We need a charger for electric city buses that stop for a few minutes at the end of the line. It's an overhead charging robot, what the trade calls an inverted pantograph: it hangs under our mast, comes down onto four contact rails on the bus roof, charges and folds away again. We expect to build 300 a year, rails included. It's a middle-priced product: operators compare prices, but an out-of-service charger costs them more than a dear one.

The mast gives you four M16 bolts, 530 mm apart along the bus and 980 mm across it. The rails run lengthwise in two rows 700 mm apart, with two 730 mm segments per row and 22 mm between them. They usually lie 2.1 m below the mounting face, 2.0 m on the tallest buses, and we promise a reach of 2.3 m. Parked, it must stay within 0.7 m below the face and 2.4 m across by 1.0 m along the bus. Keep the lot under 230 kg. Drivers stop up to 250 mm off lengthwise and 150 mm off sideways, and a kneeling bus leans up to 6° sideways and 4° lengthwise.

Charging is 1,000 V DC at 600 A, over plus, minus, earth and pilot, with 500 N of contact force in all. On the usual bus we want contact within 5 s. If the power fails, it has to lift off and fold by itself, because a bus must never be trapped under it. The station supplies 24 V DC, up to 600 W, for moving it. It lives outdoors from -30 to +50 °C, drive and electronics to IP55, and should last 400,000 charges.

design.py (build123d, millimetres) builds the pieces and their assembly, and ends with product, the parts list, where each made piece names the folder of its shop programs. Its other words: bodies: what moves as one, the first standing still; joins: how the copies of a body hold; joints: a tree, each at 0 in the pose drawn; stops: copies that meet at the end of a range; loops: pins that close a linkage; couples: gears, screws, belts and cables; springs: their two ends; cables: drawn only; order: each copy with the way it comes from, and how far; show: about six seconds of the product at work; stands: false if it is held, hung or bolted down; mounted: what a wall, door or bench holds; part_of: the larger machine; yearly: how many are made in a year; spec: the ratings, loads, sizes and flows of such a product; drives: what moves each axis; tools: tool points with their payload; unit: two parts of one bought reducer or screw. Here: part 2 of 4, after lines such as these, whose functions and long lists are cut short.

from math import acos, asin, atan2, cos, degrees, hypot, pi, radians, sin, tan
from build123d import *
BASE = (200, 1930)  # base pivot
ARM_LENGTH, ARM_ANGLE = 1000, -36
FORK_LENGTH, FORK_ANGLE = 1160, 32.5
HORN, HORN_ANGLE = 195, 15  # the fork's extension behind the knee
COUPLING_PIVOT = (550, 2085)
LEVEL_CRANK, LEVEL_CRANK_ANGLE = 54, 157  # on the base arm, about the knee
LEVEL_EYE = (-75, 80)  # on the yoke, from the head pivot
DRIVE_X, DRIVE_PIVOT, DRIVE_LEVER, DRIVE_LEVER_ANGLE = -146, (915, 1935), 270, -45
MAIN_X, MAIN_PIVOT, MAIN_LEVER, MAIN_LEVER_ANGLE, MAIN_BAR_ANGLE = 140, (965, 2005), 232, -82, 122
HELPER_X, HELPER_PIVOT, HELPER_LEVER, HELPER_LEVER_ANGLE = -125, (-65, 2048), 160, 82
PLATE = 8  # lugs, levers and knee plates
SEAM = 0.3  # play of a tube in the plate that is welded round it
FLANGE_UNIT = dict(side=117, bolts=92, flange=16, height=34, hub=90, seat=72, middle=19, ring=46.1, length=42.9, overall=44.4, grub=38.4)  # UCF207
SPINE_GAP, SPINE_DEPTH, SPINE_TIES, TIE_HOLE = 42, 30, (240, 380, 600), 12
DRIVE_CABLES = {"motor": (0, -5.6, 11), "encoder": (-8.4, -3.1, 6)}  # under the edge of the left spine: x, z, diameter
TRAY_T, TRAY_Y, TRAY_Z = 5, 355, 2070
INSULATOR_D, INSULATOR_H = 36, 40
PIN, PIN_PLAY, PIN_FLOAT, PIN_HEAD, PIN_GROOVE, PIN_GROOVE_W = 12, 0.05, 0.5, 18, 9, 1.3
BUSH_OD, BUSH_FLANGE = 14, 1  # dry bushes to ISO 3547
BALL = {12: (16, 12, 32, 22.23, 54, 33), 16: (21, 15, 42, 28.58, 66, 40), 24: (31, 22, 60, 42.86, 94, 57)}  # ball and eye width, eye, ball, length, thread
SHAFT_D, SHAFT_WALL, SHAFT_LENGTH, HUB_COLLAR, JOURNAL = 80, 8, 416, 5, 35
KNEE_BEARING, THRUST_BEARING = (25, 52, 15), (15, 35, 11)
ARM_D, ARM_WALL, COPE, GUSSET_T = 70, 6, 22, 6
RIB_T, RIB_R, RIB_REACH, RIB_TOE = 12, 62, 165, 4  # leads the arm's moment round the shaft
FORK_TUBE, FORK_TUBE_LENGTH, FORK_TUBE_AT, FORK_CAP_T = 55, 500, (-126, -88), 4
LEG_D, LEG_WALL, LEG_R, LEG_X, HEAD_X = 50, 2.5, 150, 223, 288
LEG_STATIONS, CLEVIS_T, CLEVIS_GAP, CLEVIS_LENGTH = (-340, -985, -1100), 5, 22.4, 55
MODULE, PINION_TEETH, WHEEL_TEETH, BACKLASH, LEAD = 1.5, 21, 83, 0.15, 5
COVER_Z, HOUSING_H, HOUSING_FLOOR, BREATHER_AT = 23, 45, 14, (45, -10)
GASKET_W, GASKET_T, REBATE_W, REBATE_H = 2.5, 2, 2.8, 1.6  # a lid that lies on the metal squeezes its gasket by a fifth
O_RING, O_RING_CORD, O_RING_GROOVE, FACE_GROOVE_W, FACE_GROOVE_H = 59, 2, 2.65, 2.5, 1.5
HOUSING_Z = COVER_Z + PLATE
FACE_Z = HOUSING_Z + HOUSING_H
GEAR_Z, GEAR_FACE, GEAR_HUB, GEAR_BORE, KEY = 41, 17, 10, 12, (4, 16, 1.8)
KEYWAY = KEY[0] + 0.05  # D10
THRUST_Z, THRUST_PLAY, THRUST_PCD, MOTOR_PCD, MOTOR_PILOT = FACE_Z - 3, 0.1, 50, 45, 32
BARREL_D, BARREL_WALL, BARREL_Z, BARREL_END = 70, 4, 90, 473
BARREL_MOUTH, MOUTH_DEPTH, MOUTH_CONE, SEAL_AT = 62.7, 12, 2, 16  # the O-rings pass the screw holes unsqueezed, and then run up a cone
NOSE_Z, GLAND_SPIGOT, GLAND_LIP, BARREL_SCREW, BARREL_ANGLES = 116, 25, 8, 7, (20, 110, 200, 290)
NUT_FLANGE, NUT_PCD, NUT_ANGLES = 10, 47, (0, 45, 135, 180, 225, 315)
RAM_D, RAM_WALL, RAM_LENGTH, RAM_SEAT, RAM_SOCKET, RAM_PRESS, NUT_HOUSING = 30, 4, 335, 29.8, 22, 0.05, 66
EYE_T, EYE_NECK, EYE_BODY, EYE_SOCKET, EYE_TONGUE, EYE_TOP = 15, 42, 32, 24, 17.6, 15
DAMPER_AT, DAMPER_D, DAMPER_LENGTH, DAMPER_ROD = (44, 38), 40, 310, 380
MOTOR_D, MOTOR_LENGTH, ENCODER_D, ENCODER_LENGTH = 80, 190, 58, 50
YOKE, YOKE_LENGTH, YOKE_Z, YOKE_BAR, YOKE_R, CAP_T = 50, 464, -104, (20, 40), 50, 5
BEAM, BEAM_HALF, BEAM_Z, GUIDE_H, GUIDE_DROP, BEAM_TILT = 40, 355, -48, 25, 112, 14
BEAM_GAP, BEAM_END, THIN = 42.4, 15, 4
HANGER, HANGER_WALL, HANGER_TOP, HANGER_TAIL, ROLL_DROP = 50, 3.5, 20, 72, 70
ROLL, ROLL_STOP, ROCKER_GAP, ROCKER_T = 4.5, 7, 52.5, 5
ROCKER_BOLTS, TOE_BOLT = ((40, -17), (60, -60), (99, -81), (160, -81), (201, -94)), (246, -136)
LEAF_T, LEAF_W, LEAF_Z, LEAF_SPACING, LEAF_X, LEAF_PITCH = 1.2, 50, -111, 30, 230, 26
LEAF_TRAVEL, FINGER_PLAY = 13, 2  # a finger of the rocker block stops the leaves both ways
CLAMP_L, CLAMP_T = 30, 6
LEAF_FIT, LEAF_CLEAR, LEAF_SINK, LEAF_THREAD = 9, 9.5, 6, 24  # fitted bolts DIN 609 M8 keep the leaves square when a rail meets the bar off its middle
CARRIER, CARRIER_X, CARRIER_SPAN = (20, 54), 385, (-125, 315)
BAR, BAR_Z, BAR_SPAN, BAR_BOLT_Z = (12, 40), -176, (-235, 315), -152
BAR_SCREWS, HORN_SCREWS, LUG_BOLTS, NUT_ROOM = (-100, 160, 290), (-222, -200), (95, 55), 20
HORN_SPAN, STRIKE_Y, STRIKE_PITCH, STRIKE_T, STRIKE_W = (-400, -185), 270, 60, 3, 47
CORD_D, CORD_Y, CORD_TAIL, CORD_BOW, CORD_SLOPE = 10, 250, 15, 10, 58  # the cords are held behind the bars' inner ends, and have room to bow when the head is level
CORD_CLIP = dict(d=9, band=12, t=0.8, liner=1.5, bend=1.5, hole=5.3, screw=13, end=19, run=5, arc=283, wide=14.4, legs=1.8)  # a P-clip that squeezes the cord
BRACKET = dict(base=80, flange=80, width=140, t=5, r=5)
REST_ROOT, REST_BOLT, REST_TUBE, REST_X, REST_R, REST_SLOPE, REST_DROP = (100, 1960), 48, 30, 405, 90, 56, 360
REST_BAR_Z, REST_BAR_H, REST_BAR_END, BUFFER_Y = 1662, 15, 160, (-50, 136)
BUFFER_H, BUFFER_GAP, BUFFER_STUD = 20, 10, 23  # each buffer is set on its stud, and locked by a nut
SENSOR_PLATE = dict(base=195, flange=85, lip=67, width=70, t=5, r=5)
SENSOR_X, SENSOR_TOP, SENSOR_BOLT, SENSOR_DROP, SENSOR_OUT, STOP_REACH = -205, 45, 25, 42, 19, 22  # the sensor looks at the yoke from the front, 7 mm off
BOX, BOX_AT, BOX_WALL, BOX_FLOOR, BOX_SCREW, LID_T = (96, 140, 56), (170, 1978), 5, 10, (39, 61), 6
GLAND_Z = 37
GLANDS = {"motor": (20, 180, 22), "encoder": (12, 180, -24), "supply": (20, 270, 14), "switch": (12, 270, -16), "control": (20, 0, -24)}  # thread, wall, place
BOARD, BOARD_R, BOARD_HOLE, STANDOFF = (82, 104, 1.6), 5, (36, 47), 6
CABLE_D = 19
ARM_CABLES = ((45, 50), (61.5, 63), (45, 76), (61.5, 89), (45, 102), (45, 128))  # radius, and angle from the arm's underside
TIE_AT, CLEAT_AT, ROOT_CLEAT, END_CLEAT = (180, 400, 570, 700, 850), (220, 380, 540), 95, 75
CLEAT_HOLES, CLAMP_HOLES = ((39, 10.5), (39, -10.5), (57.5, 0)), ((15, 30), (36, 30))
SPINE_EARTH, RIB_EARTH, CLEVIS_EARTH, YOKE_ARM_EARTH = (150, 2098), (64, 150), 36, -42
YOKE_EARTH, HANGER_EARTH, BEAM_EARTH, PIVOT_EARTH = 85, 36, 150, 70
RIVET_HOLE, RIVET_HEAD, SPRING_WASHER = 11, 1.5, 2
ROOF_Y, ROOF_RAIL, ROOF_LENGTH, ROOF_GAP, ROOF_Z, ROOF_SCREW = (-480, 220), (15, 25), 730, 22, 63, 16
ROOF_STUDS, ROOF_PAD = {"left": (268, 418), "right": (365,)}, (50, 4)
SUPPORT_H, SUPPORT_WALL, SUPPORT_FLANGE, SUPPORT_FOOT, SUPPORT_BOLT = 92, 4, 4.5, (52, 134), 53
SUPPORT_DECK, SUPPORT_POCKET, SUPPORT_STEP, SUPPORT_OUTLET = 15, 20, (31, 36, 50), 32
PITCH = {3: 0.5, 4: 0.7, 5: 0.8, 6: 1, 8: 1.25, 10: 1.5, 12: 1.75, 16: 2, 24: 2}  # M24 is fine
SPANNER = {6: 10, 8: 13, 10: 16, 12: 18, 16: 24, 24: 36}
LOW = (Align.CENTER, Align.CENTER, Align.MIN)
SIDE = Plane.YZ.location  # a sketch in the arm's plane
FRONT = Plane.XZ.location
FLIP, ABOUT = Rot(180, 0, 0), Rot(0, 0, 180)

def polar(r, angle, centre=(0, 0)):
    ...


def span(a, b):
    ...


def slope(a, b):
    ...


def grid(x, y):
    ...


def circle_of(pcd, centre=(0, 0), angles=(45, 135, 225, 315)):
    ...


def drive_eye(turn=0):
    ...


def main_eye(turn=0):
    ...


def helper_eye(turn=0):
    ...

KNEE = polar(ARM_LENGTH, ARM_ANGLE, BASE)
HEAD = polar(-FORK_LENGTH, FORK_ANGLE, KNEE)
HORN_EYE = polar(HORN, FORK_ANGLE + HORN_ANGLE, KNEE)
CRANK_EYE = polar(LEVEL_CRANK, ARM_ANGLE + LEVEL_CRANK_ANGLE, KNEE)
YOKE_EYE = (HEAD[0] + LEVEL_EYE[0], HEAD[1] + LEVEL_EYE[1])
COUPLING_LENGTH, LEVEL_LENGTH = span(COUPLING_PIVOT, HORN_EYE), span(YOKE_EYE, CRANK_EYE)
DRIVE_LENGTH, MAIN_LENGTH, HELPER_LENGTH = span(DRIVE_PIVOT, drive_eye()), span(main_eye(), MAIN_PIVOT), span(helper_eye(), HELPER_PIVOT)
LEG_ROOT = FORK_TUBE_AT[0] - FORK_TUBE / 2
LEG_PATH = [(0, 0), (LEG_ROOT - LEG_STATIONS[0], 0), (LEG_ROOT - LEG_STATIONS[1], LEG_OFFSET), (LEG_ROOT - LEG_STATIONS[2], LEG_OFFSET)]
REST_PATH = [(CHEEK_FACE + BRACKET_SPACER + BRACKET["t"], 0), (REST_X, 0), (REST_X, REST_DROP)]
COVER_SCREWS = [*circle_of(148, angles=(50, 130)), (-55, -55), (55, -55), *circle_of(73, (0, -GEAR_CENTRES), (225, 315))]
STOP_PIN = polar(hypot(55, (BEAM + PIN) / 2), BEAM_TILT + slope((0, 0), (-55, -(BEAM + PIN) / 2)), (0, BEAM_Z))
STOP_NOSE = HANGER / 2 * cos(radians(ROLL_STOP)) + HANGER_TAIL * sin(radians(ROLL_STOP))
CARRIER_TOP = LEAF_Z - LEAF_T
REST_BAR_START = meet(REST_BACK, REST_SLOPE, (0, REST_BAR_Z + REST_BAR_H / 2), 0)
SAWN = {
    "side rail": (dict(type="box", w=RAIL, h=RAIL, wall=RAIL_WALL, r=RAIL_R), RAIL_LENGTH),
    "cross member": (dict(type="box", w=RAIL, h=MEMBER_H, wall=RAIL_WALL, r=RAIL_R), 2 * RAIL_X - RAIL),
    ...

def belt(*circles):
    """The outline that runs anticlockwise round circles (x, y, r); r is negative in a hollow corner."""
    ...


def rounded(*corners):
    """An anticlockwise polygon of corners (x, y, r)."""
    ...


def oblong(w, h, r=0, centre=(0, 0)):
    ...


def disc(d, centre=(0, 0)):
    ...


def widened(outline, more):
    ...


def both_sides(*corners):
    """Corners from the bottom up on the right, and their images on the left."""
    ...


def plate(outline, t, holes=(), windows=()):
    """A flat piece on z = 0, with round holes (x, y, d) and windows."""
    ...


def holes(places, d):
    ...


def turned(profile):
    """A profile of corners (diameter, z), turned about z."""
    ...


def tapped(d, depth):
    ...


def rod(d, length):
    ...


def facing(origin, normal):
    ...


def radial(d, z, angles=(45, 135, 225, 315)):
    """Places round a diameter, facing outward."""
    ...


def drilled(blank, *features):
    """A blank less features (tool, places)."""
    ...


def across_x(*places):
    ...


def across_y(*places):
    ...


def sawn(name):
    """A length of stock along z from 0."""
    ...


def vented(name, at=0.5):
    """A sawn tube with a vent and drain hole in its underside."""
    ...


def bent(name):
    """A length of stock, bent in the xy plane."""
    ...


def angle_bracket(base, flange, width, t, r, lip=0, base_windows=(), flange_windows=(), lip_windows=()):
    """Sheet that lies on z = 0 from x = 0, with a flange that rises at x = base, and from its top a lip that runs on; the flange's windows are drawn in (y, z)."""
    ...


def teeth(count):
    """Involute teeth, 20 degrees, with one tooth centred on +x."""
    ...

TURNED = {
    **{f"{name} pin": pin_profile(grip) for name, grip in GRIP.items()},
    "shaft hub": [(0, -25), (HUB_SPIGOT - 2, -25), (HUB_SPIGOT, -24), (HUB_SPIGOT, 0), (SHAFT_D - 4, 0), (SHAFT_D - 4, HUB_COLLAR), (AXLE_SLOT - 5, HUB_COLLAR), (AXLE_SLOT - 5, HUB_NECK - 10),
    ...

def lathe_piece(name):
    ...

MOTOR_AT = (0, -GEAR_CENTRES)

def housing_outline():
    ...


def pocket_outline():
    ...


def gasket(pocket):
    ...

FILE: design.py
def make_gear_housing():
    depth = HOUSING_H - HOUSING_FLOOR
    floor_screws = {6: circle_of(THRUST_PCD), 5: circle_of(MOTOR_PCD, MOTOR_AT)}
    with BuildPart() as housing:
        extrude(housing_outline(), amount=HOUSING_H, dir=(0, 0, 1))
        extrude(pocket_outline(), amount=depth, dir=(0, 0, 1), mode=Mode.SUBTRACT)
        extrude(widened(pocket_outline(), REBATE_W), amount=REBATE_H, dir=(0, 0, 1), mode=Mode.SUBTRACT)
        with Locations(*[(x, y, HOUSING_H - FACE_GROOVE_H) for x, y in ((0, 0), MOTOR_AT)]):
            add(make_ring(O_RING + O_RING_CORD - FACE_GROOVE_W, O_RING + O_RING_CORD + FACE_GROOVE_W, FACE_GROOVE_H), mode=Mode.SUBTRACT)
        for (x, y), d in (((0, 0), 29), (MOTOR_AT, MOTOR_PILOT), (DAMPER_AT, 10)):
            with Locations((x, y, depth)):
                Cylinder(d / 2, HOUSING_FLOOR, align=LOW, mode=Mode.SUBTRACT)
        with Locations((0, 0, THRUST_Z - THRUST_PLAY - HOUSING_Z)):  # the thrust bearings centre their housing here
            Cylinder(THRUST_BEARING[1] / 2, HOUSING_FLOOR, align=LOW, mode=Mode.SUBTRACT)
        for d, places in floor_screws.items():
            with Locations(*[facing((x, y, depth), (0, 0, -1)) for x, y in places]):
                CounterBoreHole(1.1 * d / 2, (d + 5) / 2, 6, HOUSING_FLOOR)
        with Locations(*[facing((x, y, 0), (0, 0, -1)) for x, y in COVER_SCREWS]):
            add(tapped(6, 14), mode=Mode.SUBTRACT)
    return housing.part


def gear(name, count):
    """The blank's hub, if it has one, stands on the toothed rim."""
    profile = TURNED[name]
    width, length = profile[2][1], profile[-1][1]
    with BuildPart() as wheel:
        extrude(teeth(count), amount=width, dir=(0, 0, 1))
        Cylinder(min(profile[-2][0], 24) / 2, length, align=LOW)
        Cylinder(GEAR_BORE / 2, length, align=LOW, mode=Mode.SUBTRACT)
        Box(GEAR_BORE / 2 + KEY[2], KEYWAY, length, align=(Align.MIN, Align.CENTER, Align.MIN), mode=Mode.SUBTRACT)  # keyway DIN 6885
    return wheel.part


def make_pinion():
    return gear("pinion", PINION_TEETH)


def make_gear_wheel():
    return gear("gear wheel", WHEEL_TEETH)


def make_thrust_housing():
    return drilled(lathe_piece("thrust housing"), (tapped(6, 14), [facing((x, y, FACE_Z), (0, 0, -1)) for x, y in circle_of(THRUST_PCD)]),
                   (tapped(6, 8), radial(BARREL_MOUTH, BARREL_Z + BARREL_SCREW, BARREL_ANGLES)))


def make_barrel():
    length = SAWN["barrel"][1]
    screws = radial(BARREL_D, BARREL_SCREW, BARREL_ANGLES) + radial(BARREL_D, length - BARREL_SCREW, BARREL_ANGLES)
    return drilled(sawn("barrel"), (lathe_piece("barrel mouth"), [Pos(), Pos(0, 0, length) * FLIP]), (rod(6.6, 3 * BARREL_WALL), screws))


def make_barrel_cap():
    return drilled(lathe_piece("barrel cap"), (tapped(6, 8), radial(BARREL_MOUTH, GLAND_SPIGOT - BARREL_SCREW, BARREL_ANGLES)))


def make_nut_housing():
    return drilled(lathe_piece("nut housing"), (tapped(6, 12), [facing((x, y, 0), (0, 0, -1)) for x, y in circle_of(NUT_PCD, angles=NUT_ANGLES)]))


def make_guide_ring():
    return lathe_piece("guide ring")


def make_push_tube():
    """Its ground end is pressed into the nut housing, down to a shoulder."""
    return drilled(sawn("push tube"), (make_ring(RAM_SEAT, RAM_D + 1, RAM_SOCKET), [Pos()]), (rod(8, 2 * RAM_D), across_y((0, RAM_LENGTH - EYE_SOCKET / 2))))


def eye_outline():
    x, y = DAMPER_AT
    return rounded((-21, -21, 5), (21, -21, 5), (x + 13, y - 9, 10), (x + 13, y + 13, 12), (x - 13, y + 13, 12), (x - 13, 21, 9), (-21, 21, 5))


def tongue_outline():
    return oblong(EYE_TONGUE, 32, 3)


def make_rod_eye():
    """Its pin lies on the origin; the push tube's socket and the damper's ear lie toward -z."""
    with BuildPart() as eye:
        extrude(Plane.XY.offset(-EYE_NECK) * eye_outline(), amount=EYE_BODY, dir=(0, 0, -1))
        extrude(Plane.XY.offset(-EYE_NECK) * tongue_outline(), amount=EYE_NECK + EYE_TOP, dir=(0, 0, 1))
        with Locations((0, 0, -EYE_NECK - EYE_BODY)):
            Cylinder(RAM_D / 2 + 0.05, EYE_SOCKET, align=LOW, mode=Mode.SUBTRACT)
            with Locations(DAMPER_AT):
                Cylinder(5.5, EYE_BODY, align=LOW, mode=Mode.SUBTRACT)
        with Locations(*across_y((0, EYE_SOCKET / 2 - EYE_NECK - EYE_BODY))):
            Cylinder(4, 50, mode=Mode.SUBTRACT)
        with Locations(*across_x((0, 0))):
            Cylinder(BUSH_OD / 2, 2 * EYE_TONGUE, mode=Mode.SUBTRACT)
    return eye.part


# ================================================================ head
def make_yoke_beam():
    return drilled(vented("yoke beam", 0.75), (rod(RIVET_HOLE, YOKE / 4), [facing((0, YOKE / 2, YOKE_LENGTH / 2 + YOKE_EARTH), (0, 1, 0))]))


def make_yoke_cap():
    return plate(oblong(YOKE, YOKE, 4), CAP_T, windows=[oblong(YOKE_BAR[1] + SEAM, YOKE_BAR[0] + SEAM)])


def make_yoke_arm():
    return drilled(bent("yoke arm"), (rod(BUSH_OD, 2 * YOKE_BAR[0]), [facing((HEAD_X, 0, 0), (1, 0, 0))]),
                   (tapped(8, 10), [facing((HEAD_X - YOKE_BAR[0] / 2, YOKE_ARM_EARTH, 0), (-1, 0, 0))]))


def yoke_window():
    return oblong(YOKE + SEAM, YOKE + SEAM, 4, (0, YOKE_Z))


def make_yoke_cheek():
    y, z = STOP_PIN
    pins = [(0, BEAM_Z), (y, z), (0, BEAM_Z - GUIDE_DROP), (-y, z)]
    return plate(belt((*pins[0], 18), (y, z, 17), (*pins[2], 22), (-y, z, 17)), THIN, holes(pins, PIN), [yoke_window()])


def make_yoke_lever():
    return plate(belt((*LEVEL_EYE, 18), (-62, 10, 20), (0, YOKE_Z, 45), (30, 35, -68)), CLEVIS_T, [(*LEVEL_EYE, PIN)], [yoke_window()])


def pivot_bar(name, studs):
    """studs: the side and the distance from the middle of each rivet nut."""
    nuts = [facing((-s * BEAM / 2, 0, BEAM_END + BEAM_HALF + y), (1, 0, 0)) for s, y in studs]
    return drilled(sawn(name), (rod(BUSH_OD, 2 * BEAM), across_x(*[(0, BEAM_END + k * BEAM_HALF) for k in range(3)])), (rod(RIVET_HOLE, BEAM / 2), nuts))


def make_balance_beam():
    return pivot_bar("balance beam", [(1, -BEAM_EARTH), (1, PIVOT_EARTH), (-1, BEAM_EARTH)])


def make_guide_bar():
    return pivot_bar("guide bar", [(1, BEAM_EARTH)])


def hanger_notches():
    """Drawn in (x, z) from the hanger's lower end: the ways in for the beam and the guide bar."""
    roll, width = HANGER_TAIL, HANGER - 2 * HANGER_WALL
    return [oblong(width, 80, 5, (0, roll + 36 + 40)), oblong(width, 80, 5, (0, roll - 16 - 40))]


def make_hanger():
    top = HANGER_TAIL + ROLL_DROP
    with BuildPart() as hanger:
        add(drilled(sawn("hanger"), (rod(PIN, 2 * HANGER), across_x((0, top), (0, top - GUIDE_DROP))), (rod(BUSH_OD, 2 * HANGER), across_y((0, HANGER_TAIL))),
                    (rod(RIVET_HOLE, 2 * HANGER), across_x((0, HANGER_TAIL + HANGER_EARTH)))))
        for notch in hanger_notches():
            extrude(Plane.XZ * notch, amount=HANGER, dir=(0, 1, 0), mode=Mode.SUBTRACT)
    return hanger.part


SHOULDER = ((95, -66, 20), (66, -34, 20), (52, 2, 12))


def rocker_outline():
    return rounded(*both_sides((188, -98, 12), (232, -153, 12), (258, -155, 10), (272, -135, 10), (242, -97, 9), (244, -84, 9), (224, -66, 14), *SHOULDER, (30, 22, 12)))


def rocker_window():
    return rounded(*both_sides((52, -78, 7), (28, -16, 7)))


def make_rocker_plate():
    """With the rocker block, the second stage of a bar's insulation: over 100 mm of laminate lie between the leaves and the hanger."""
    return plate(rocker_outline(), ROCKER_T, [(0, 0, PIN), *[(s * x, z, 9) for x, z in (*ROCKER_BOLTS, TOE_BOLT) for s in (-1, 1)]], [rocker_window()])


def block_outline():
    seat, end, tip = LEAF_X - CLAMP_L / 2, LEAF_X + CLAMP_L / 2, CARRIER_X - CLAMP_L / 2 - FINGER_PLAY
    top, stop = LEAF_Z + LEAF_SPACING, LEAF_Z + LEAF_TRAVEL
    finger = ((end, LEAF_Z, 2), (end + 30, stop, 20), (tip, stop, 2), (tip, top, 2))
    return rounded((STOP_NOSE, -96, 2), (182, -96, 9), (197, LEAF_Z, 3), *finger, (seat - 8, top, 9), (seat - 22, -66, 6), *SHOULDER[:2], (52, 2, 2), (29, 2, 2), (30, -22, 10), (39, -44, 12), (STOP_NOSE, -65, 9))


def leaf_bolts(x):
    return [(x, s * LEAF_PITCH / 2) for s in (-1, 1)]


def make_rocker_block():
    """The hanger's tail stops on its nose. The upper leaf lies on its finger, and the lower leaf meets the finger when the bar has risen by its travel."""
    return drilled(plate(block_outline(), ROCKER_GAP, holes(ROCKER_BOLTS, 9)), (rod(LEAF_FIT, 2 * LEAF_SPACING + 10), [facing((x, LEAF_Z, ROCKER_GAP / 2 + y), (0, 1, 0)) for x, y in leaf_bolts(LEAF_X)]))


def make_toe_stop():
    """Keeps the toes of the rocker plates apart."""
    return lathe_piece("toe stop")


def make_leaf_spring():
    return plate(oblong(CARRIER_X - LEAF_X + CLAMP_L, LEAF_W, 3, ((CARRIER_X + LEAF_X) / 2, 0)), LEAF_T, holes(leaf_bolts(LEAF_X) + leaf_bolts(CARRIER_X), LEAF_FIT))


def make_leaf_clamp():
    return plate(oblong(CLAMP_L, LEAF_W, 3), CLAMP_T, holes(leaf_bolts(0), LEAF_CLEAR))


def make_leaf_spacer():
    return drilled(sawn("leaf spacer"), (rod(LEAF_FIT, 2 * LEAF_SPACING), across_y(*[(0, LEAF_W / 2 + y) for _, y in leaf_bolts(0)])))


def make_bar_carrier():
    """Lies along z from its inner end, y upward. The nuts of the cable lugs lie in its wide holes, and bear on the copper alone."""
    inner, low = CARRIER_SPAN[1], BAR_BOLT_Z - CARRIER_TOP + CARRIER[1] / 2
    top = lambda ys: [facing((0, CARRIER[1] / 2, inner - y), (0, 1, 0)) for y in ys]
    leaves = top(y for _, y in leaf_bolts(0))
    return drilled(sawn("bar carrier"), (rod(8, 2 * CARRIER[0]), across_x(*[(low, inner - y) for y in BAR_SCREWS])), (rod(NUT_ROOM, 2 * CARRIER[0]), across_x(*[(low, inner - y) for y in LUG_BOLTS])),
                   (tapped(8, LEAF_THREAD), leaves), (rod(LEAF_CLEAR, 2 * LEAF_SINK), leaves), (tapped(5, 15), top(STRIKE_Y + s * STRIKE_PITCH / 2 for s in (-1, 1))),
                   (rod(5, 2 * CARRIER[0]), across_x((CORD_CLIP["screw"], inner - CORD_Y))))


def make_contact_bar():
    return drilled(sawn("contact bar"), (rod(9, 2 * BAR[0]), across_x(*[(BAR_BOLT_Z - BAR_Z - BAR[1] / 2, BAR_SPAN[1] - y) for y in BAR_SCREWS + HORN_SCREWS + LUG_BOLTS])))


def horn_outline(hand):
    tip, root = HORN_SPAN
    corners = [(tip, BAR_Z + 1, 3), (root, BAR_Z + 1, 2), (root, BAR_Z + 46, 2), (tip + 28, BAR_Z + 42, 10), (tip, BAR_Z + 9, 3)]
    return rounded(*[(hand * y, z, r) for y, z, r in corners][::hand])


def horn(hand):
    """Its rebate takes the end of the contact bar, so that the two lie flush."""
    with BuildPart() as piece:
        add(plate(horn_outline(hand), CARRIER[0] + BAR[0], [(hand * y, BAR_BOLT_Z, 8) for y in HORN_SCREWS]))
        with Locations((hand * (BAR_SPAN[0] - 0.5 + 50), BAR_BOLT_Z, CARRIER[0])):
            Box(100, 100, BAR[0], align=LOW, mode=Mode.SUBTRACT)
    return piece.part


def make_right_horn():
    return horn(1)


def make_left_horn():
    return horn(-1)


def make_strike_plate():
    """Flush with the carrier's inner face, where the cord passes."""
    return plate(oblong(STRIKE_W, STRIKE_PITCH + 24, 6, ((STRIKE_W - CARRIER[0]) / 2, 0)), STRIKE_T, [(0, s * STRIKE_PITCH / 2, 5.5) for s in (-1, 1)])


# ================================================================ rest brackets and controller
def bracket_windows():
    height = REST_PATH[0][0] + SENSOR_X
    return dict(base_windows=[disc(11, (BRACKET["base"] / 2, s * REST_BOLT)) for s in (-1, 1)], flange_windows=[disc(9, (s * SENSOR_BOLT, height)) for s in (-1, 1)])


def make_rest_bracket():
    return angle_bracket(**BRACKET, **bracket_windows())


def make_rest_arm():
    return bent("rest arm")


def make_rest_bar():
    return drilled(sawn("rest bar"), (rod(8, 2 * REST_BAR_H), across_x(*[(0, y - REST_BAR_START[0]) for y in BUFFER_Y])))


def make_rest_strut():
    return vented("rest strut", 0.2)


def sensor_windows():
    return dict(base_windows=[disc(9, (SENSOR_TOP + s * SENSOR_BOLT, 0)) for s in (-1, 1)], lip_windows=[disc(30.5, (SENSOR_PLATE["base"] + SENSOR_DROP, 0))])


def make_switch_bracket():
    """Its flange carries the buffer that stops the yoke, and its lip the sensor."""
    return drilled(angle_bracket(**SENSOR_PLATE, **sensor_windows()), (rod(8, 3 * SENSOR_PLATE["t"]), [facing((SENSOR_PLATE["base"], 0, STOP_REACH), (1, 0, 0))]))


def box_outline():
    return oblong(BOX[0], BOX[1], 9)


def box_pocket():
    x, y = BOX[0] / 2 - BOX_WALL, BOX[1] / 2 - BOX_WALL
    a, b = BOX_SCREW[0] - 8, BOX_SCREW[1] - 7
    return rounded(*both_sides((a - 6, -y, 6.5), (a + 1, -b, 3), (x, -b, 6.5), (x, b, 6.5), (a + 1, b, 3), (a - 6, y, 6.5)))


def gland_place(name):
    _, wall, along = GLANDS[name]
    x, y = polar(1, wall)
    return facing((x * BOX[0] / 2 + abs(y) * along, y * BOX[1] / 2 + abs(x) * along, GLAND_Z), (round(x), round(y), 0))


def make_controller_box():
    with BuildPart() as box:
        extrude(box_outline(), amount=BOX[2], dir=(0, 0, 1))
        extrude(Plane.XY.offset(BOX_FLOOR) * box_pocket(), amount=BOX[2], dir=(0, 0, 1), mode=Mode.SUBTRACT)
        extrude(Plane.XY.offset(BOX[2] - REBATE_H) * widened(box_pocket(), REBATE_W), amount=REBATE_H, dir=(0, 0, 1), mode=Mode.SUBTRACT)
        for d, depth, places in ((4, 12, [Pos(x, y, BOX[2]) for x, y in grid(*BOX_SCREW)]), (5, 12, [Pos(x, y) * FLIP for x, y in grid(*BOX_SCREW)]), (3, 6.5, [Pos(x, y, BOX_FLOOR) for x, y in grid(*BOARD_HOLE)])):
            with Locations(*places):
                add(tapped(d, depth), mode=Mode.SUBTRACT)
        for name, (d, _, _) in GLANDS.items():  # tapped for glands with a pitch of 1.5
            with Locations(gland_place(name)):
                Cylinder(d / 2, 2 * BOX_WALL + 1, mode=Mode.SUBTRACT)
    return box.part


def make_box_gasket():
    return gasket(box_pocket())


def make_box_lid():
    return plate(box_outline(), LID_T, holes(grid(*BOX_SCREW), 4.5))


def make_drive_board():
    return plate(oblong(BOARD[0], BOARD[1], BOARD_R), BOARD[2], holes(grid(*BOARD_HOLE), 3.2))


# ================================================================ roof rails
def roof_rail(side):
    under = lambda zs: [facing((0, -ROOF_RAIL[1] / 2, z), (0, -1, 0)) for z in zs]
    return drilled(sawn("roof rail"), (tapped(6, 14), under((ROOF_SCREW, ROOF_LENGTH - ROOF_SCREW))), (tapped(8, 16), under(ROOF_STUDS[side])))


def make_left_roof_rail():
    return roof_rail("left")


def make_right_roof_rail():
    return roof_rail("right")


def make_terminal_pad():
    return drilled(sawn("terminal pad"), (rod(8.5, 3 * ROOF_PAD[1]), across_y((0, ROOF_PAD[0] / 2))))


def tapered(low, high):
    """A block that tapers from one level (z, w, h, r, x) to another."""
    with BuildPart() as block:
        loft([Plane.XY.offset(z) * oblong(w, h, r, (x, 0)) for z, w, h, r, x in (low, high)], ruled=True)
    return block.part


def support_step(inset):
    """The step under the rail, or the hollow in it."""
    reach, width, height = SUPPORT_STEP
    return tapered((0, reach - inset, width - 2 * inset, 5 - inset, (reach - inset) / 2), (height - inset, reach - inset - 0.5, width - 2 * inset - 1, 5 - inset, (reach - inset - 0.5) / 2))


def support_deck(inset):
    """The foot, or the hollow in it."""
    w, h = SUPPORT_FOOT[0] - 2 * inset, SUPPORT_FOOT[1] - 2 * inset
    return tapered((0, w, h, 8 - inset, 0), (SUPPORT_DECK - inset, w - 0.6, h - 0.6, 7.7 - inset, 0))


SUPPORT_POCKETS = [(0, s * (SUPPORT_BOLT + SUPPORT_POCKET / 2)) for s in (-1, 1)]


def support_pocket(floor, more):
    """The room for a nut, open to the end of the foot."""
    w, h = SUPPORT_POCKET + 2 * more, 2 * SUPPORT_POCKET + 2 * more
    return tapered((floor, w, h, w / 2 - 1, 0), (floor + SUPPORT_DECK, w + 0.6, h + 0.6, w / 2 - 0.7, 0))


def support_skin():
    """The rail comes from +x, and lies in a seat that is open upward; the nuts of the roof's studs lie in pockets."""
    w, seat = SUPPORT_WALL, ROOF_RAIL[0] + 0.3
    with BuildPart() as skin:
        add(support_deck(0))
        add(tapered((w, 50, 80, 6, 0), (SUPPORT_H, 44, 48, 6, 0)))
        add(support_step(0))
        add(tapered((ROOF_Z, 60, seat, 1, 11), (SUPPORT_H + 1, 60.6, seat + 1, 1, 11)), mode=Mode.SUBTRACT)
        with Locations(*SUPPORT_POCKETS):
            add(support_pocket(SUPPORT_FLANGE, 0), mode=Mode.SUBTRACT)
    return skin.part


def support_core():
    w, seat = SUPPORT_WALL, ROOF_RAIL[0] + 0.3
    with BuildPart() as foot:
        add(support_deck(w))
        with Locations(*SUPPORT_POCKETS):
            add(support_pocket(0, w - 0.5), mode=Mode.SUBTRACT)
    with BuildPart() as core:
        add(tapered((0, 50.3 - 2 * w, 81.5 - 2 * w, 2, 0), (SUPPORT_H - w, 44.3 - 2 * w, 49.5 - 2 * w, 2, 0)))
        add(tapered((ROOF_Z - w, 70, seat + 2 * w - 0.5, 1, 0), (SUPPORT_H, 71, seat + 2 * w + 1, 1, 0)), mode=Mode.SUBTRACT)
        fillet(core.edges().group_by(Axis.Z)[-1], w / 4)
        add(foot.part)
        add(support_step(w))
        with Locations((0, 0, ROOF_Z - w)):
            Cone(3.4, 3.3, w, align=LOW)
        with Locations((0, -SUPPORT_BOLT), (0, SUPPORT_BOLT)):
            Cone(4.6, 4.5, SUPPORT_FLANGE, align=LOW)
    return core.part


OUTLET = facing((SUPPORT_STEP[0] - 0.25, 0, SUPPORT_OUTLET), (1, 0, 0))


def make_rail_support():
    return drilled(support_skin(), (support_core(), [Pos()]), (rod(12, 4 * SUPPORT_WALL), [OUTLET]))  # tapped M12 x 1.5


# ================================================================ bought pieces
def hexagon(across):
    with BuildSketch() as outline:
        RegularPolygon(across / 2, 6, major_radius=False)
    return outline.sketch


def hexagon_body(across, low, high):
    with BuildPart() as body:
        extrude(Plane.XY.offset(low) * hexagon(across), amount=high - low)
        add(turned([(0, low), (0.98 * across, low), (1.2 * across, low + 0.06 * across), (1.2 * across, high - 0.06 * across), (0.98 * across, high), (0, high)]), mode=Mode.INTERSECT)
    return body.part


def shank(d, length):
    return [(0, -length), (0.85 * d, -length), (d, 0.075 * d - length), (d, 0)]


def socket_screw(profile, key, top, depth):
    with BuildPart() as screw:
        add(turned(profile))
        extrude(Plane.XY.offset(top) * hexagon(key), amount=-depth, mode=Mode.SUBTRACT)
    return screw.part


def make_cap_screw(d, length):
    head, key = {3: (5.5, 2.5), 4: (7, 3), 5: (8.5, 4), 6: (10, 5), 8: (13, 6), 10: (16, 8), 12: (18, 10)}[d]
    return socket_screw([*shank(d, length), (head, 0), (head, 0.9 * d), (head - 0.2 * d, d), (0, d)], key, d, 0.55 * d)


def make_button_screw(d, length):
    head, key = {5: (9.5, 3), 6: (10.5, 4), 8: (14, 5)}[d]
    return socket_screw([*shank(d, length), (head, 0), (head, 0.1 * d), (0.85 * head, 0.33 * d), (1.25 * key, 0.55 * d), (0, 0.55 * d)], key, 0.55 * d, 0.33 * d)


def make_flange_screw():
    return socket_screw([*shank(8, 80), (17.8, 0), (17.8, 1.5), (13, 1.5), (11, 3.2), (6.5, 4.4), (0, 4.4)], 5, 4.4, 2.6)


def make_set_screw():
    return socket_screw([*shank(8, 6), (0, 0)], 4, 0, 2.4)


def make_stud(d, length):
    return turned([*shank(d, length), (0, 0)])


def make_shoulder_screw():
    return socket_screw([*shank(10, 16), (PIN - 0.03, 0), (PIN - 0.03, 10), (18, 10), (18, 17), (16, 18), (0, 18)], 6, 18, 5)


def make_hexagon_bolt(d, length):
    with BuildPart() as bolt:
        add(turned([*shank(d, length), (0, 0)]))
        add(hexagon_body(SPANNER[d], 0, {8: 5.3, 10: 6.4, 12: 7.5, 16: 10}[d]))
    return bolt.part


def make_fitted_bolt(d, fit):
    thread_start, shank_length, head = {8: (43.5, 42, 5.3), 12: (37.5, 35.5, 7.5)}[d]
    with BuildPart() as bolt:
        add(turned([*shank(d, 60)[:-1], (d, -thread_start), (fit - 0.01, -shank_length), (fit - 0.01, 0), (0, 0)]))
        add(hexagon_body(SPANNER[d], 0, head))
    return bolt.part


def make_nut(d, height, across=None):
    return drilled(hexagon_body(across or SPANNER[d], 0, height), (rod(d, 3 * height), [Pos()]))


def make_lock_nut(d):
    body, height = {6: (5.2, 7), 8: (6.8, 9.2), 10: (8.4, 11.4), 12: (10.8, 14.4), 16: (14.8, 19.6)}[d]
    with BuildPart() as nut:
        add(make_nut(d, body))
        add(turned([(d, body), (0.94 * SPANNER[d], body), (0.8 * SPANNER[d], height), (d, height)]))
    return nut.part


def make_flange_nut():
    with BuildPart() as nut:
        add(make_lock_nut(8))
        add(turned([(8, 0), (17.9, 0), (17.9, 1.2), (12, 2.5), (8, 2.5)]))
    return nut.part


def make_rivet_nut():
    """Its neck folds to a collar behind the wall when it is set"""
    return turned([(9, RIVET_HEAD), (16, RIVET_HEAD), (16, 0), (RIVET_HOLE - 0.1, 0), (RIVET_HOLE - 0.1, -18.5), (RIVET_HOLE - 1, -19), (8, -19), (8, -11), (9, -11)])


def make_ring(bore, d, height):
    return turned([(bore, 0), (d, 0), (d, height), (bore, height)])


def make_e_clip():
    return plate(disc(18.5), 1.1, [(0, 0, PIN_GROOVE)], [rounded((-6, -10, 0), (6, -10, 0), (3.8, -2, 0), (-3.8, -2, 0))])


def make_circlip():
    return plate(disc(16, (0, 0.3)), 1, [(0, 0, 11.5)], [oblong(3.3, 10, 0, (0, -6))])


def make_flanged_bush():
    return turned([(PIN, -8), (BUSH_OD - 0.8, -8), (BUSH_OD, -7.3), (BUSH_OD, 0), (20, 0), (20, BUSH_FLANGE), (PIN, BUSH_FLANGE)])


def race(bore, d):
    return bore + 0.32 * (d - bore)


def make_inner_ring(bore, d, width):
    return make_ring(bore, race(bore, d), width)


def make_outer_ring(bore, d, width):
    inner, land = race(bore, d) + 0.1, d - 0.32 * (d - bore)
    return turned([(inner, 0.3), (land, 0.3), (land, 0), (d, 0), (d, width), (land, width), (land, width - 0.3), (inner, width - 0.3)])


def make_bearing_housing():
    """The cast housing of a flange unit, with the outer ring that swivels in it, and its grease nipple."""
    u = FLANGE_UNIT
    with BuildPart() as housing:
        add(plate(oblong(u["side"], u["side"], (u["side"] - u["bolts"]) / 2), u["flange"], holes(grid(u["bolts"] / 2, u["bolts"] / 2), 14)))
        add(turned([(0, u["flange"]), (u["hub"] - 1, u["flange"]), (u["hub"] - 7, u["height"]), (u["seat"] - 4, u["height"]), (u["seat"] - 4, u["middle"] + 10), (0, u["middle"] + 10)]))
        add(turned([(0, 0), (98, 0), (98, u["middle"] - 10), (u["ring"] + 0.1, u["middle"] - 10), (u["ring"] + 0.1, u["height"]), (0, u["height"])]), mode=Mode.SUBTRACT)
        with Locations(facing((0, u["hub"] / 2, 26), (0, 1, 0))):
            Cylinder(3.5, 10)
            Cylinder(2.2, 9, align=LOW)
    return housing.part


GRUB_ANGLES = (90, 210)


def make_bearing_insert():
    u = FLANGE_UNIT
    ring = Pos(0, 0, u["overall"] - u["length"]) * make_ring(JOURNAL, u["ring"], u["length"])
    return drilled(ring, (rod(8, 16), radial(u["ring"], u["grub"], GRUB_ANGLES)))


def make_rod_end(d):
    """Its bore lies along y, and its stud points to -z."""
    (_, width, eye, ball, length, thread), pitch = BALL[d], PITCH[d]
    neck = -(eye + ball) / 4
    with BuildPart() as body:
        Cylinder(eye / 2, width, rotation=(90, 0, 0))
        fillet(body.edges().filter_by(GeomType.CIRCLE), 0.15 * width)
        add(turned([(0, -length), (d - 1.4 * pitch, -length), (d, pitch - length), (d, thread - length), (1.12 * d, -eye / 2 - pitch), (1.16 * d, neck), (0, neck)]))
        with Locations(*[Pos(0, s * width / 2, 0) * Rot(90, 0, 0) for s in (-1, 1)]):
            Cylinder(0.35 * ball + 0.15 * eye, 0.1 * width, mode=Mode.SUBTRACT)
        Sphere(ball / 2 + 0.03, mode=Mode.SUBTRACT)
    return body.part


def make_rod_end_ball(d):
    width, _, _, ball, _, _ = BALL[d]
    with BuildPart() as piece:
        Sphere(ball / 2)
        Box(ball, width, ball, mode=Mode.INTERSECT)
        Cylinder({24: KNEE_BEARING[0]}.get(d, d) / 2, width, rotation=(90, 0, 0), mode=Mode.SUBTRACT)
    return piece.part


def make_eye_pin():
    with BuildPart() as pin:
        add(turned([(5, 0), (6.5, 0), (8, -1.8), (8, -38.2), (6.5, -40), (5, -40)]))
        with Locations((0, -4, -20)):
            Box(0.96, 8, 40, mode=Mode.SUBTRACT)
    return pin.part


def make_o_ring(bore):
    with BuildPart() as ring:
        Torus((bore + O_RING_CORD) / 2, O_RING_CORD / 2)
    return ring.part


def make_ram_plug():
    bore = RAM_D - 2 * RAM_WALL
    return turned([(0, 0), (bore - 1, 0), (bore + 1, 3), (bore + 1, 14), (0, 14)])


def make_breather():
    with BuildPart() as breather:
        add(turned([*shank(8, PLATE), (8, 4), (12, 4), (12, 7), (10, 8), (0, 8)]))
        add(hexagon_body(13, 0, 4))
    return breather.part


def make_wiper():
    return turned([(34, 0), (40, 0), (40, 7), (34, 7), (31.5, 9), (RAM_D, 9), (RAM_D, 7.5), (34, 3)])


def key_outline():
    reach = (KEY[1] - KEY[0]) / 2
    return belt((-reach, 0, KEY[0] / 2), (reach, 0, KEY[0] / 2))


KEY_PLACE = Plane((GEAR_BORE / 2 - 2.5, 0, GEAR_Z + GEAR_FACE / 2), x_dir=(0, 0, 1), z_dir=(1, 0, 0)).location


def make_key():
    return plate(key_outline(), KEY[0])

def keyed_shaft(profile):
    """A shaft whose end takes a gear: circlip groove DIN 471, and a keyway."""
    end = [(0, GEAR_Z - 4), (GEAR_BORE - 1, GEAR_Z - 4), (GEAR_BORE - 0.02, GEAR_Z - 3.5), (GEAR_BORE - 0.02, GEAR_Z - 1.15), (11.5, GEAR_Z - 1.15), (11.5, GEAR_Z - 0.05), (GEAR_BORE - 0.02, GEAR_Z - 0.05)]
    return drilled(turned(end + profile), (make_key(), [KEY_PLACE]))


SCREW_SHOULDER, SCREW_END = THRUST_Z + 2 * THRUST_BEARING[2], 430
WHEEL_SEAT = GEAR_Z + GEAR_FACE + GEAR_HUB


def make_ball_screw():
    return keyed_shaft([(GEAR_BORE - 0.02, WHEEL_SEAT), (15, WHEEL_SEAT), (15, SCREW_SHOULDER), (20, SCREW_SHOULDER), (20, SCREW_END - 1), (18, SCREW_END), (0, SCREW_END)])


def make_ball_nut():
    with BuildPart() as nut:
        add(turned([(20.4, 0), (58, 0), (58, NUT_FLANGE), (36, NUT_FLANGE), (36, 50), (34, 51), (20.4, 51)]))
        Box(60, 44, 60, align=LOW, mode=Mode.INTERSECT)
        with Locations(*circle_of(NUT_PCD, angles=NUT_ANGLES)):
            Cylinder(3.3, NUT_FLANGE, align=LOW, mode=Mode.SUBTRACT)
    return nut.part


def make_bearing_nut():
    return drilled(make_ring(15, 24, 5), (plate(oblong(4, 4), 5), [Pos(*polar(12, a)) for a in (0, 90, 180, 270)]))


MOTOR_END = FACE_Z + MOTOR_LENGTH
MOTOR_OUTLET, ENCODER_OUTLET = (0, -MOTOR_D / 2 - 12, MOTOR_END - 30), (0, -ENCODER_D / 2 - 10, MOTOR_END + 28)


def make_motor():
    top = MOTOR_END + ENCODER_LENGTH
    with BuildPart() as motor:
        add(turned([(15.1, FACE_Z - 3), (MOTOR_PILOT - 0.04, FACE_Z - 3), (MOTOR_PILOT - 0.04, FACE_Z), (MOTOR_D - 4, FACE_Z), (MOTOR_D, FACE_Z + 2), (MOTOR_D, MOTOR_END - 5), (MOTOR_D - 10, MOTOR_END),
                    (ENCODER_D, MOTOR_END), (ENCODER_D, top - 6), (ENCODER_D - 12, top), (0, top), (0, MOTOR_END + 32), (15.1, MOTOR_END + 32), (15.1, MOTOR_END - 22), (45, MOTOR_END - 22), (45, FACE_Z + 22), (15.1, FACE_Z + 22)]))
        for outlet, d in ((MOTOR_OUTLET, 24), (ENCODER_OUTLET, 14)):
            with Locations(facing(outlet, (0, 1, 0))):
                Cylinder(d / 2, 15, align=LOW)
        with Locations(*[facing((x, y, FACE_Z), (0, 0, -1)) for x, y in circle_of(MOTOR_PCD)]):
            add(tapped(5, 10), mode=Mode.SUBTRACT)
    return motor.part


def make_motor_rotor():
    seat = GEAR_Z + GEAR_FACE
    return keyed_shaft([(GEAR_BORE - 0.02, seat), (15, seat), (15, FACE_Z + 24), (44, FACE_Z + 24), (44, MOTOR_END - 24), (15, MOTOR_END - 24), (15, MOTOR_END + 30), (0, MOTOR_END + 30)])


def make_damper_body():
    return turned([(0, EYE_BODY + 15), (9, EYE_BODY + 15), (10, EYE_BODY + 14), (10, 0), (DAMPER_D - 6, 0), (DAMPER_D, -3), (DAMPER_D, 3 - DAMPER_LENGTH), (DAMPER_D - 6, -DAMPER_LENGTH),
                   (14.1, -DAMPER_LENGTH), (14.1, 20 - DAMPER_LENGTH), (32, 20 - DAMPER_LENGTH), (32, -10), (0, -10)])


def make_damper_rod():
    return turned([*shank(10, 12), (14, 0), (14, DAMPER_ROD - 8), (31.9, DAMPER_ROD - 8), (31.9, DAMPER_ROD), (0, DAMPER_ROD)])


def make_buffer_stud():
    return turned([*shank(8, BUFFER_STUD), (30, 0), (30, 2), (0, 2)])


def make_buffer():
    return turned([(0, 2), (30, 2), (30, BUFFER_H - 3), (24, BUFFER_H), (0, BUFFER_H)])


def make_rest_switch():
    return turned([(0, -53), (27, -53), (30, -51.5), (30, 20), (14, 20), (12, 32), (0, 32)])


def make_insulator():
    d, h = INSULATOR_D, INSULATOR_H
    return turned([(0, 14), (8, 14), (8, 0), (d - 8, 0), (d - 8, 8), (d, 14), (d, h - 14), (d - 8, h - 8), (d - 8, h), (8, h), (8, h - 14), (0, h - 14)])


LUG_PALM, LUG_LENGTH, BOND_PALM, BOND_D = 4.5, 62, 2, 7.5


def make_cable_lug():
    """Its palm lies on z = 0, and the cable leaves along +x."""
    with BuildPart() as lug:
        add(plate(rounded((-12, -12.5, 8), (26, -12.5, 0), (26, 12.5, 0), (-12, 12.5, 8)), LUG_PALM, [(0, 0, 8.4)]))
        with Locations(facing((20, 0, CABLE_D / 2 + 0.1), (1, 0, 0))):
            add(turned([(0, 0), (11, 0), (CABLE_D, 8), (CABLE_D, LUG_LENGTH - 20), (14, LUG_LENGTH - 20), (14, 10), (0, 10)]))
    return lug.part


def make_bonding_lug():
    with BuildPart() as lug:
        add(plate(rounded((-6.5, -6.5, 6), (13, -6.5, 0), (13, 6.5, 0), (-6.5, 6.5, 6)), BOND_PALM, [(0, 0, 8.4)]))
        with Locations(facing((10, 0, BOND_D / 2 + 0.1), (1, 0, 0))):
            add(turned([(0, 0), (5, 0), (BOND_D, 2.5), (BOND_D, 13.5), (5.5, 13.5), (5.5, 3.5), (0, 3.5)]))
    return lug.part


def make_gland(d):
    cable, across, height = {12: (6.5, 15, 22), 20: (12, 24, 28)}[d]
    with BuildPart() as gland:
        add(turned([(cable, -7), (d, -7), (d, height - 12), (across - 1, height - 12), (across - 1, height - 4), (cable + 4, height), (cable, height)]))
        add(hexagon_body(across, 0, 4))
        add(hexagon_body(across, 7, height - 9))
        Cylinder(cable / 2, 3 * height, mode=Mode.SUBTRACT)
    return gland.part


def make_screw_plug():
    return turned([*shank(12, 6), (16, 0), (16, 2), (14, 3), (0, 3)])


def make_standoff():
    with BuildPart() as standoff:
        add(hexagon_body(5.5, 0, STANDOFF), rotation=(0, 0, 30))
        add(turned([(0, -6), (2.4, -6), (3, -5.7), (3, -0.75), (2.35, -0.75), (2.35, 0), (0, 0)]))
        with Locations((0, 0, STANDOFF - 4.5)):
            Cylinder(1.5, STANDOFF, align=LOW, mode=Mode.SUBTRACT)
    return standoff.part


def arm_cable(k):
    """Where a cable lies on the base arm, in (x, up)."""
    r, angle = ARM_CABLES[k]
    return polar(r, angle - 90)


def make_cable_tie():
    loop = lambda more: belt((0, 0, ARM_D / 2 + more), *[(*arm_cable(k), CABLE_D / 2 + 0.2 + more) for k in (0, 1, 3, 5)])
    with BuildPart() as tie:
        add(plate(loop(1.4), 9, windows=[loop(0)]))
        with Locations((0, ARM_D / 2 + 3.5, 4.5)):
            Box(9, 6, 12)
    return tie.part


def make_spine_tie():
    corners = [(s * PLATE / 2, TIE_HOLE - 1.8, 0) for s in (1, -1)]
    loop = lambda more: belt(*[(x, z, d / 2 + more) for x, z, d in (*corners, DRIVE_CABLES["encoder"], DRIVE_CABLES["motor"])])
    with BuildPart() as tie:
        add(plate(loop(1.3), 4.8, windows=[loop(0.1)]))
        with Locations((0, -14, 2.4)):
            Box(6, 4.5, 7.5)
    return tie.part


TRIO = [(x - 45, y) for x, y in CLEAT_HOLES]  # three cables that lie together, about their middle


def make_loop_tie():
    loop = lambda more: belt(*[(x, y, CABLE_D / 2 - 0.5 + more) for x, y in TRIO])  # drawn tight
    with BuildPart() as tie:
        add(plate(loop(1.4), 9, windows=[loop(0)]))
        with Locations((TRIO[0][0] - CABLE_D / 2 - 3, 0, 4.5)):
            Box(6, 9, 12)
    return tie.part


def make_cleat_clip():
    return make_ring(LEG_D, LEG_D + 1.6, 12)


def make_cleat_worm():
    with BuildPart() as worm:
        with Locations((-LEG_D / 2 - 5.6, 0, 6)):
            Cylinder(5.5, 20, rotation=(90, 0, 0))
        Cylinder(LEG_D / 2 + 0.8, 12, align=LOW, mode=Mode.SUBTRACT)
    return worm.part


def make_cleat_saddle():
    a, b, c = CLEAT_HOLES
    return plate(belt((20, -12, 0), (*b, 12), (*c, 12), (*a, 12), (20, 12, 0)), 12, [(0, 0, LEG_D + 1.6), *holes(CLEAT_HOLES, CABLE_D + 0.4)])


def make_cable_clamp():
    """Its foot lies on x = 0, with the bolt along x; the cables run along z."""
    reach, h = CLAMP_HOLES[1]
    outline = rounded((0, -10, 0), (5, -10, 0), (5, h - 13, 3), (reach + 13, h - 13, 10), (reach + 13, h + 13, 10), (0, h + 13, 3))
    return drilled(plate(outline, 20, holes(CLAMP_HOLES, CABLE_D + 0.4)), (rod(9, 12), across_x((0, 10))))


CORD_AXIS = CORD_CLIP["d"] / 2 + CORD_CLIP["liner"] + CORD_CLIP["t"]


def make_cord_clip_band():
    """Its lower leg lies on z = 0, with the screw toward +x; the cord runs along y."""
    c, t = CORD_CLIP, CORD_CLIP["t"]
    loop, bend, upper = CORD_AXIS - t / 2, c["bend"] + t / 2, c["legs"] - t / 2
    fall = degrees(asin((CORD_AXIS - upper - bend) / (loop + bend)))
    knee = polar(loop + bend, -fall, (0, CORD_AXIS))
    with BuildPart() as band:
        with BuildLine(Plane.XZ) as path:
            Line((c["end"], t / 2), (0, t / 2))
            CenterArc((0, CORD_AXIS), loop, -90, -270 - fall)
            CenterArc(knee, bend, 180 - fall, 90 + fall)
            Line((knee[0], upper), (c["end"], upper))
        with BuildSketch(Plane((c["end"], 0, t / 2), x_dir=(0, 1, 0), z_dir=(-1, 0, 0))):
            Rectangle(c["band"], t)
        sweep(path=path.line)
        with Locations((c["screw"], 0)):
            Cylinder(c["hole"] / 2, 3 * c["legs"], mode=Mode.SUBTRACT)
        fillet(band.edges().filter_by(Axis.Z).group_by(Axis.X)[-1], 0.4 * c["band"])
    return band.part


def make_cord_clip_liner():
    """A rubber channel that grips the band's edges; the screw presses its lips flat."""
    c, t = CORD_CLIP, CORD_CLIP["t"]
    with BuildPart() as liner:
        with BuildSketch(Plane.YZ) as channel:
            add(oblong(c["wide"], c["liner"] + 2 * t, 0, (0, c["liner"] / 2)))
            add(oblong(c["band"] + 0.1, t + 0.1, 0, (0, t / 2)), mode=Mode.SUBTRACT)
            add(oblong(c["band"] - 4, 2 * t, 0, (0, -t / 2)), mode=Mode.SUBTRACT)
        extrude(amount=c["run"])
        revolve(channel.sketch, axis=Axis((0, 0, CORD_AXIS), (0, 1, 0)), revolution_arc=c["arc"])
        split(bisect_by=Plane.XY)
    return liner.part


# ================================================================ how the links stand
def corner(a, ra, b, rb, hand):
    """The joint of two links that start at a and b."""
    d = span(a, b)
    return polar(ra, slope(a, b) + hand * degrees(acos((ra ** 2 + d ** 2 - rb ** 2) / (2 * ra * d))), a)


def posture(turn):
    """Every joint's value when the base arm has turned so far."""
    knee = polar(ARM_LENGTH, ARM_ANGLE + turn, BASE)
    horn_eye = corner(knee, HORN, COUPLING_PIVOT, COUPLING_LENGTH, -1)
    fork = slope(knee, horn_eye) - HORN_ANGLE
    head, crank_eye = polar(-FORK_LENGTH, fork, knee), polar(LEVEL_CRANK, ARM_ANGLE + LEVEL_CRANK_ANGLE + turn, knee)
    yoke_eye = corner(head, span(HEAD, YOKE_EYE), crank_eye, LEVEL_LENGTH, 1)
    swing = lambda a, b, a0, b0: (slope(a, b) - slope(a0, b0) + 180) % 360 - 180
    return {
        "stroke": span(DRIVE_PIVOT, drive_eye(turn)) - DRIVE_LENGTH,
        "actuator": swing(DRIVE_PIVOT, drive_eye(turn), DRIVE_PIVOT, drive_eye()),
        "base": turn,
        "knee": fork - FORK_ANGLE - turn,
        "head": swing(head, yoke_eye, HEAD, YOKE_EYE) - fork + FORK_ANGLE,
        "coupling rod": swing(COUPLING_PIVOT, horn_eye, COUPLING_PIVOT, HORN_EYE),
        "levelling rod": swing(yoke_eye, crank_eye, YOKE_EYE, CRANK_EYE) - turn,
        "main can": swing(main_eye(turn), MAIN_PIVOT, main_eye(), MAIN_PIVOT) - turn,
        "main rod": span(main_eye(turn), MAIN_PIVOT) - MAIN_LENGTH,
        "helper can": swing(helper_eye(turn), HELPER_PIVOT, helper_eye(), HELPER_PIVOT) - turn,
        "helper rod": span(helper_eye(turn), HELPER_PIVOT) - HELPER_LENGTH,
    }


def link(point, angle=0, x=0):
    """A link's frame: y along the link, x along its pivot."""
    return Pos(x, *point) * Rot(angle, 0, 0)


def axial(x, point, angle):
    """A rod's frame: z along the rod, x along its pivot."""
    return link(point, angle - 90, x)


def up(z):
    return Pos(0, 0, z)


def side(x, point=(0, 0)):
    """A place whose z points to +x."""
    return Pos(x, *point) * SIDE


def outward(x, point=(0, 0)):
    """A place whose z points away from the middle plane."""
    return Pos(x, *point) * (SIDE if x > 0 else ABOUT * SIDE)


def twin(x, gap, t):
    """Where two plates begin that stand a gap apart."""
    return x - gap / 2 - t, x + gap / 2


def at(frame, *point):
    return [round(v, 3) for v in (frame * Pos(*point)).position]


def heading(frame, *way):
    return [round(v, 6) for v in ((frame * Pos(*way)).position - frame.position).normalized()]


WORLD, SIDES = Pos(), (-1, 1)
ARM, FORK, YOKE_AT = link(BASE, ARM_ANGLE), link(KNEE, FORK_ANGLE), link(HEAD)
BEAM_AT, GUIDE_AT = YOKE_AT * link((0, BEAM_Z), BEAM_TILT), YOKE_AT * link((0, BEAM_Z - GUIDE_DROP), BEAM_TILT)
ENDS = {"near": -1, "far": 1}
ROLL_AT = {end: Pos(at(BEAM_AT, 0, s * BEAM_HALF, 0)) * up(-ROLL_DROP) for end, s in ENDS.items()}
HANGER_AT = {end: ROLL_AT[end] * Rot(0, 0, 90 + 90 * s) for end, s in ENDS.items()}  # +y points to the middle of the head
ROCKER_AT = {end: ROLL_AT[end] * Rot(0, -ROLL, 0) * Rot(0, 0, 90 + 90 * s) for end, s in ENDS.items()}
COUPLING = axial(0, HORN_EYE, slope(HORN_EYE, COUPLING_PIVOT))
LEVEL = link(YOKE_EYE, slope(YOKE_EYE, CRANK_EYE))
DRIVE = axial(DRIVE_X, DRIVE_PIVOT, slope(DRIVE_PIVOT, drive_eye()))
MAIN = axial(MAIN_X, main_eye(), slope(main_eye(), MAIN_PIVOT))
HELPER = axial(HELPER_X, helper_eye(), slope(helper_eye(), HELPER_PIVOT))
BOX_PLACE = Pos(BOX_AT[0], -TRAY_T, BOX_AT[1]) * FRONT
UPWARD, DOWNWARD, TO_RIGHT, TO_LEFT, TO_FRONT, TO_REAR = (0, 0, 1), (0, 0, -1), (1, 0, 0), (-1, 0, 0), (0, -1, 0), (0, 1, 0)


def under_spine(y):
    return Pos(-(SPINE_GAP + PLATE) / 2, y, COUPLING_PIVOT[1] - SPINE_DEPTH)


def leg_plane(s):
    lean = Vector(s * (HEAD_X - LEG_X), 0, -FORK_TUBE_AT[1])
    return FORK * Plane((s * LEG_X, LEG_ROOT, FORK_TUBE_AT[1]), x_dir=TO_FRONT, z_dir=Vector(TO_FRONT).cross(lean)).location


def cleat_place(s, straight, distance):
    """On one of a leg's three straights; x points outward."""
    angle = slope(*LEG_PATH[straight:straight + 2])
    along = Vector(heading(leg_plane(s), *polar(1, angle), 0))
    return Plane(at(leg_plane(s), *polar(distance, angle, LEG_PATH[straight]), 0), x_dir=Vector(s, 0, 0) - along * s * along.X, z_dir=along * s).location


def cleats(s):
    return [cleat_place(s, 0, ROOT_CLEAT), *[cleat_place(s, 1, distance) for distance in CLEAT_AT], cleat_place(s, 2, END_CLEAT)]


def trio_place(frame, s, point, way, out):
    """The middle of three cables that run a way; x points outward."""
    along = Vector(way).normalized()
    return frame * Plane(point, x_dir=Vector(out) - along * along.dot(Vector(out)), z_dir=along * s).location


def loop_place(s):
    return trio_place(YOKE_AT, s, (s * 262, -35, -172), (-s, -0.05, -0.4), (0, -1, 0.5))


def lug_place(frame, point, normal, way):
    return frame * Plane(point, x_dir=way, z_dir=normal).location


def cord_clip(end, s):
    """On a carrier's inner face; s is its side in the rocker's axes."""
    return lug_place(ROCKER_AT[end], (s * (CARRIER_X - CARRIER[0] / 2), CORD_Y, CARRIER_TOP - CARRIER[1] / 2), (-s, 0, 0), UPWARD)


# each bonding lug's body and place; on a thin wall it lies on a rivet nut
WALL = BEAM / 2 + RIVET_HEAD
EARTH = {
    "spine": ("frame", lug_place(WORLD, (SPINE_GAP / 2 + PLATE, *SPINE_EARTH), TO_RIGHT, (0, *polar(1, 200)))),
    "rib": ("base arm", lug_place(ARM, (RIB_T / 2, *polar(*RIB_EARTH)), TO_RIGHT, (0, *polar(1, 215)))),
    "clevis": ("fork", lug_place(FORK, (HEAD_X - CLEVIS_GAP / 2 - CLEVIS_T, CLEVIS_EARTH - FORK_LENGTH, 0), TO_LEFT, (0, *polar(1, -60)))),
    "yoke arm": ("yoke", lug_place(YOKE_AT, (HEAD_X - YOKE_BAR[0] / 2, 0, YOKE_ARM_EARTH), TO_LEFT, (0, *polar(1, -25)))),
    "yoke beam": ("yoke", lug_place(YOKE_AT, (YOKE_EARTH, 0, YOKE_Z + YOKE / 2 + RIVET_HEAD), UPWARD, TO_REAR)),
    "beam pivot": ("balance beam", lug_place(BEAM_AT, (WALL, PIVOT_EARTH, 0), TO_RIGHT, TO_REAR)),
    **{f"beam {end}": ("balance beam", lug_place(BEAM_AT, (-s * WALL, s * BEAM_EARTH, 0), (-s, 0, 0), (0, s, -1))) for end, s in ENDS.items()},
    "guide": ("guide bar", lug_place(GUIDE_AT, (WALL, BEAM_EARTH, 0), TO_RIGHT, (0, *polar(1, 60)))),
    **{f"{end} hanger {k + 1}": (f"{end} hanger", lug_place(HANGER_AT[end], (s * (HANGER / 2 + RIVET_HEAD), 0, HANGER_EARTH), (s, 0, 0), TO_REAR)) for end in ENDS for k, s in enumerate(SIDES)},
}


# ================================================================ where each copy goes, and in which order
PLACES, BODIES, JOINS = {}, {"frame": []}, []
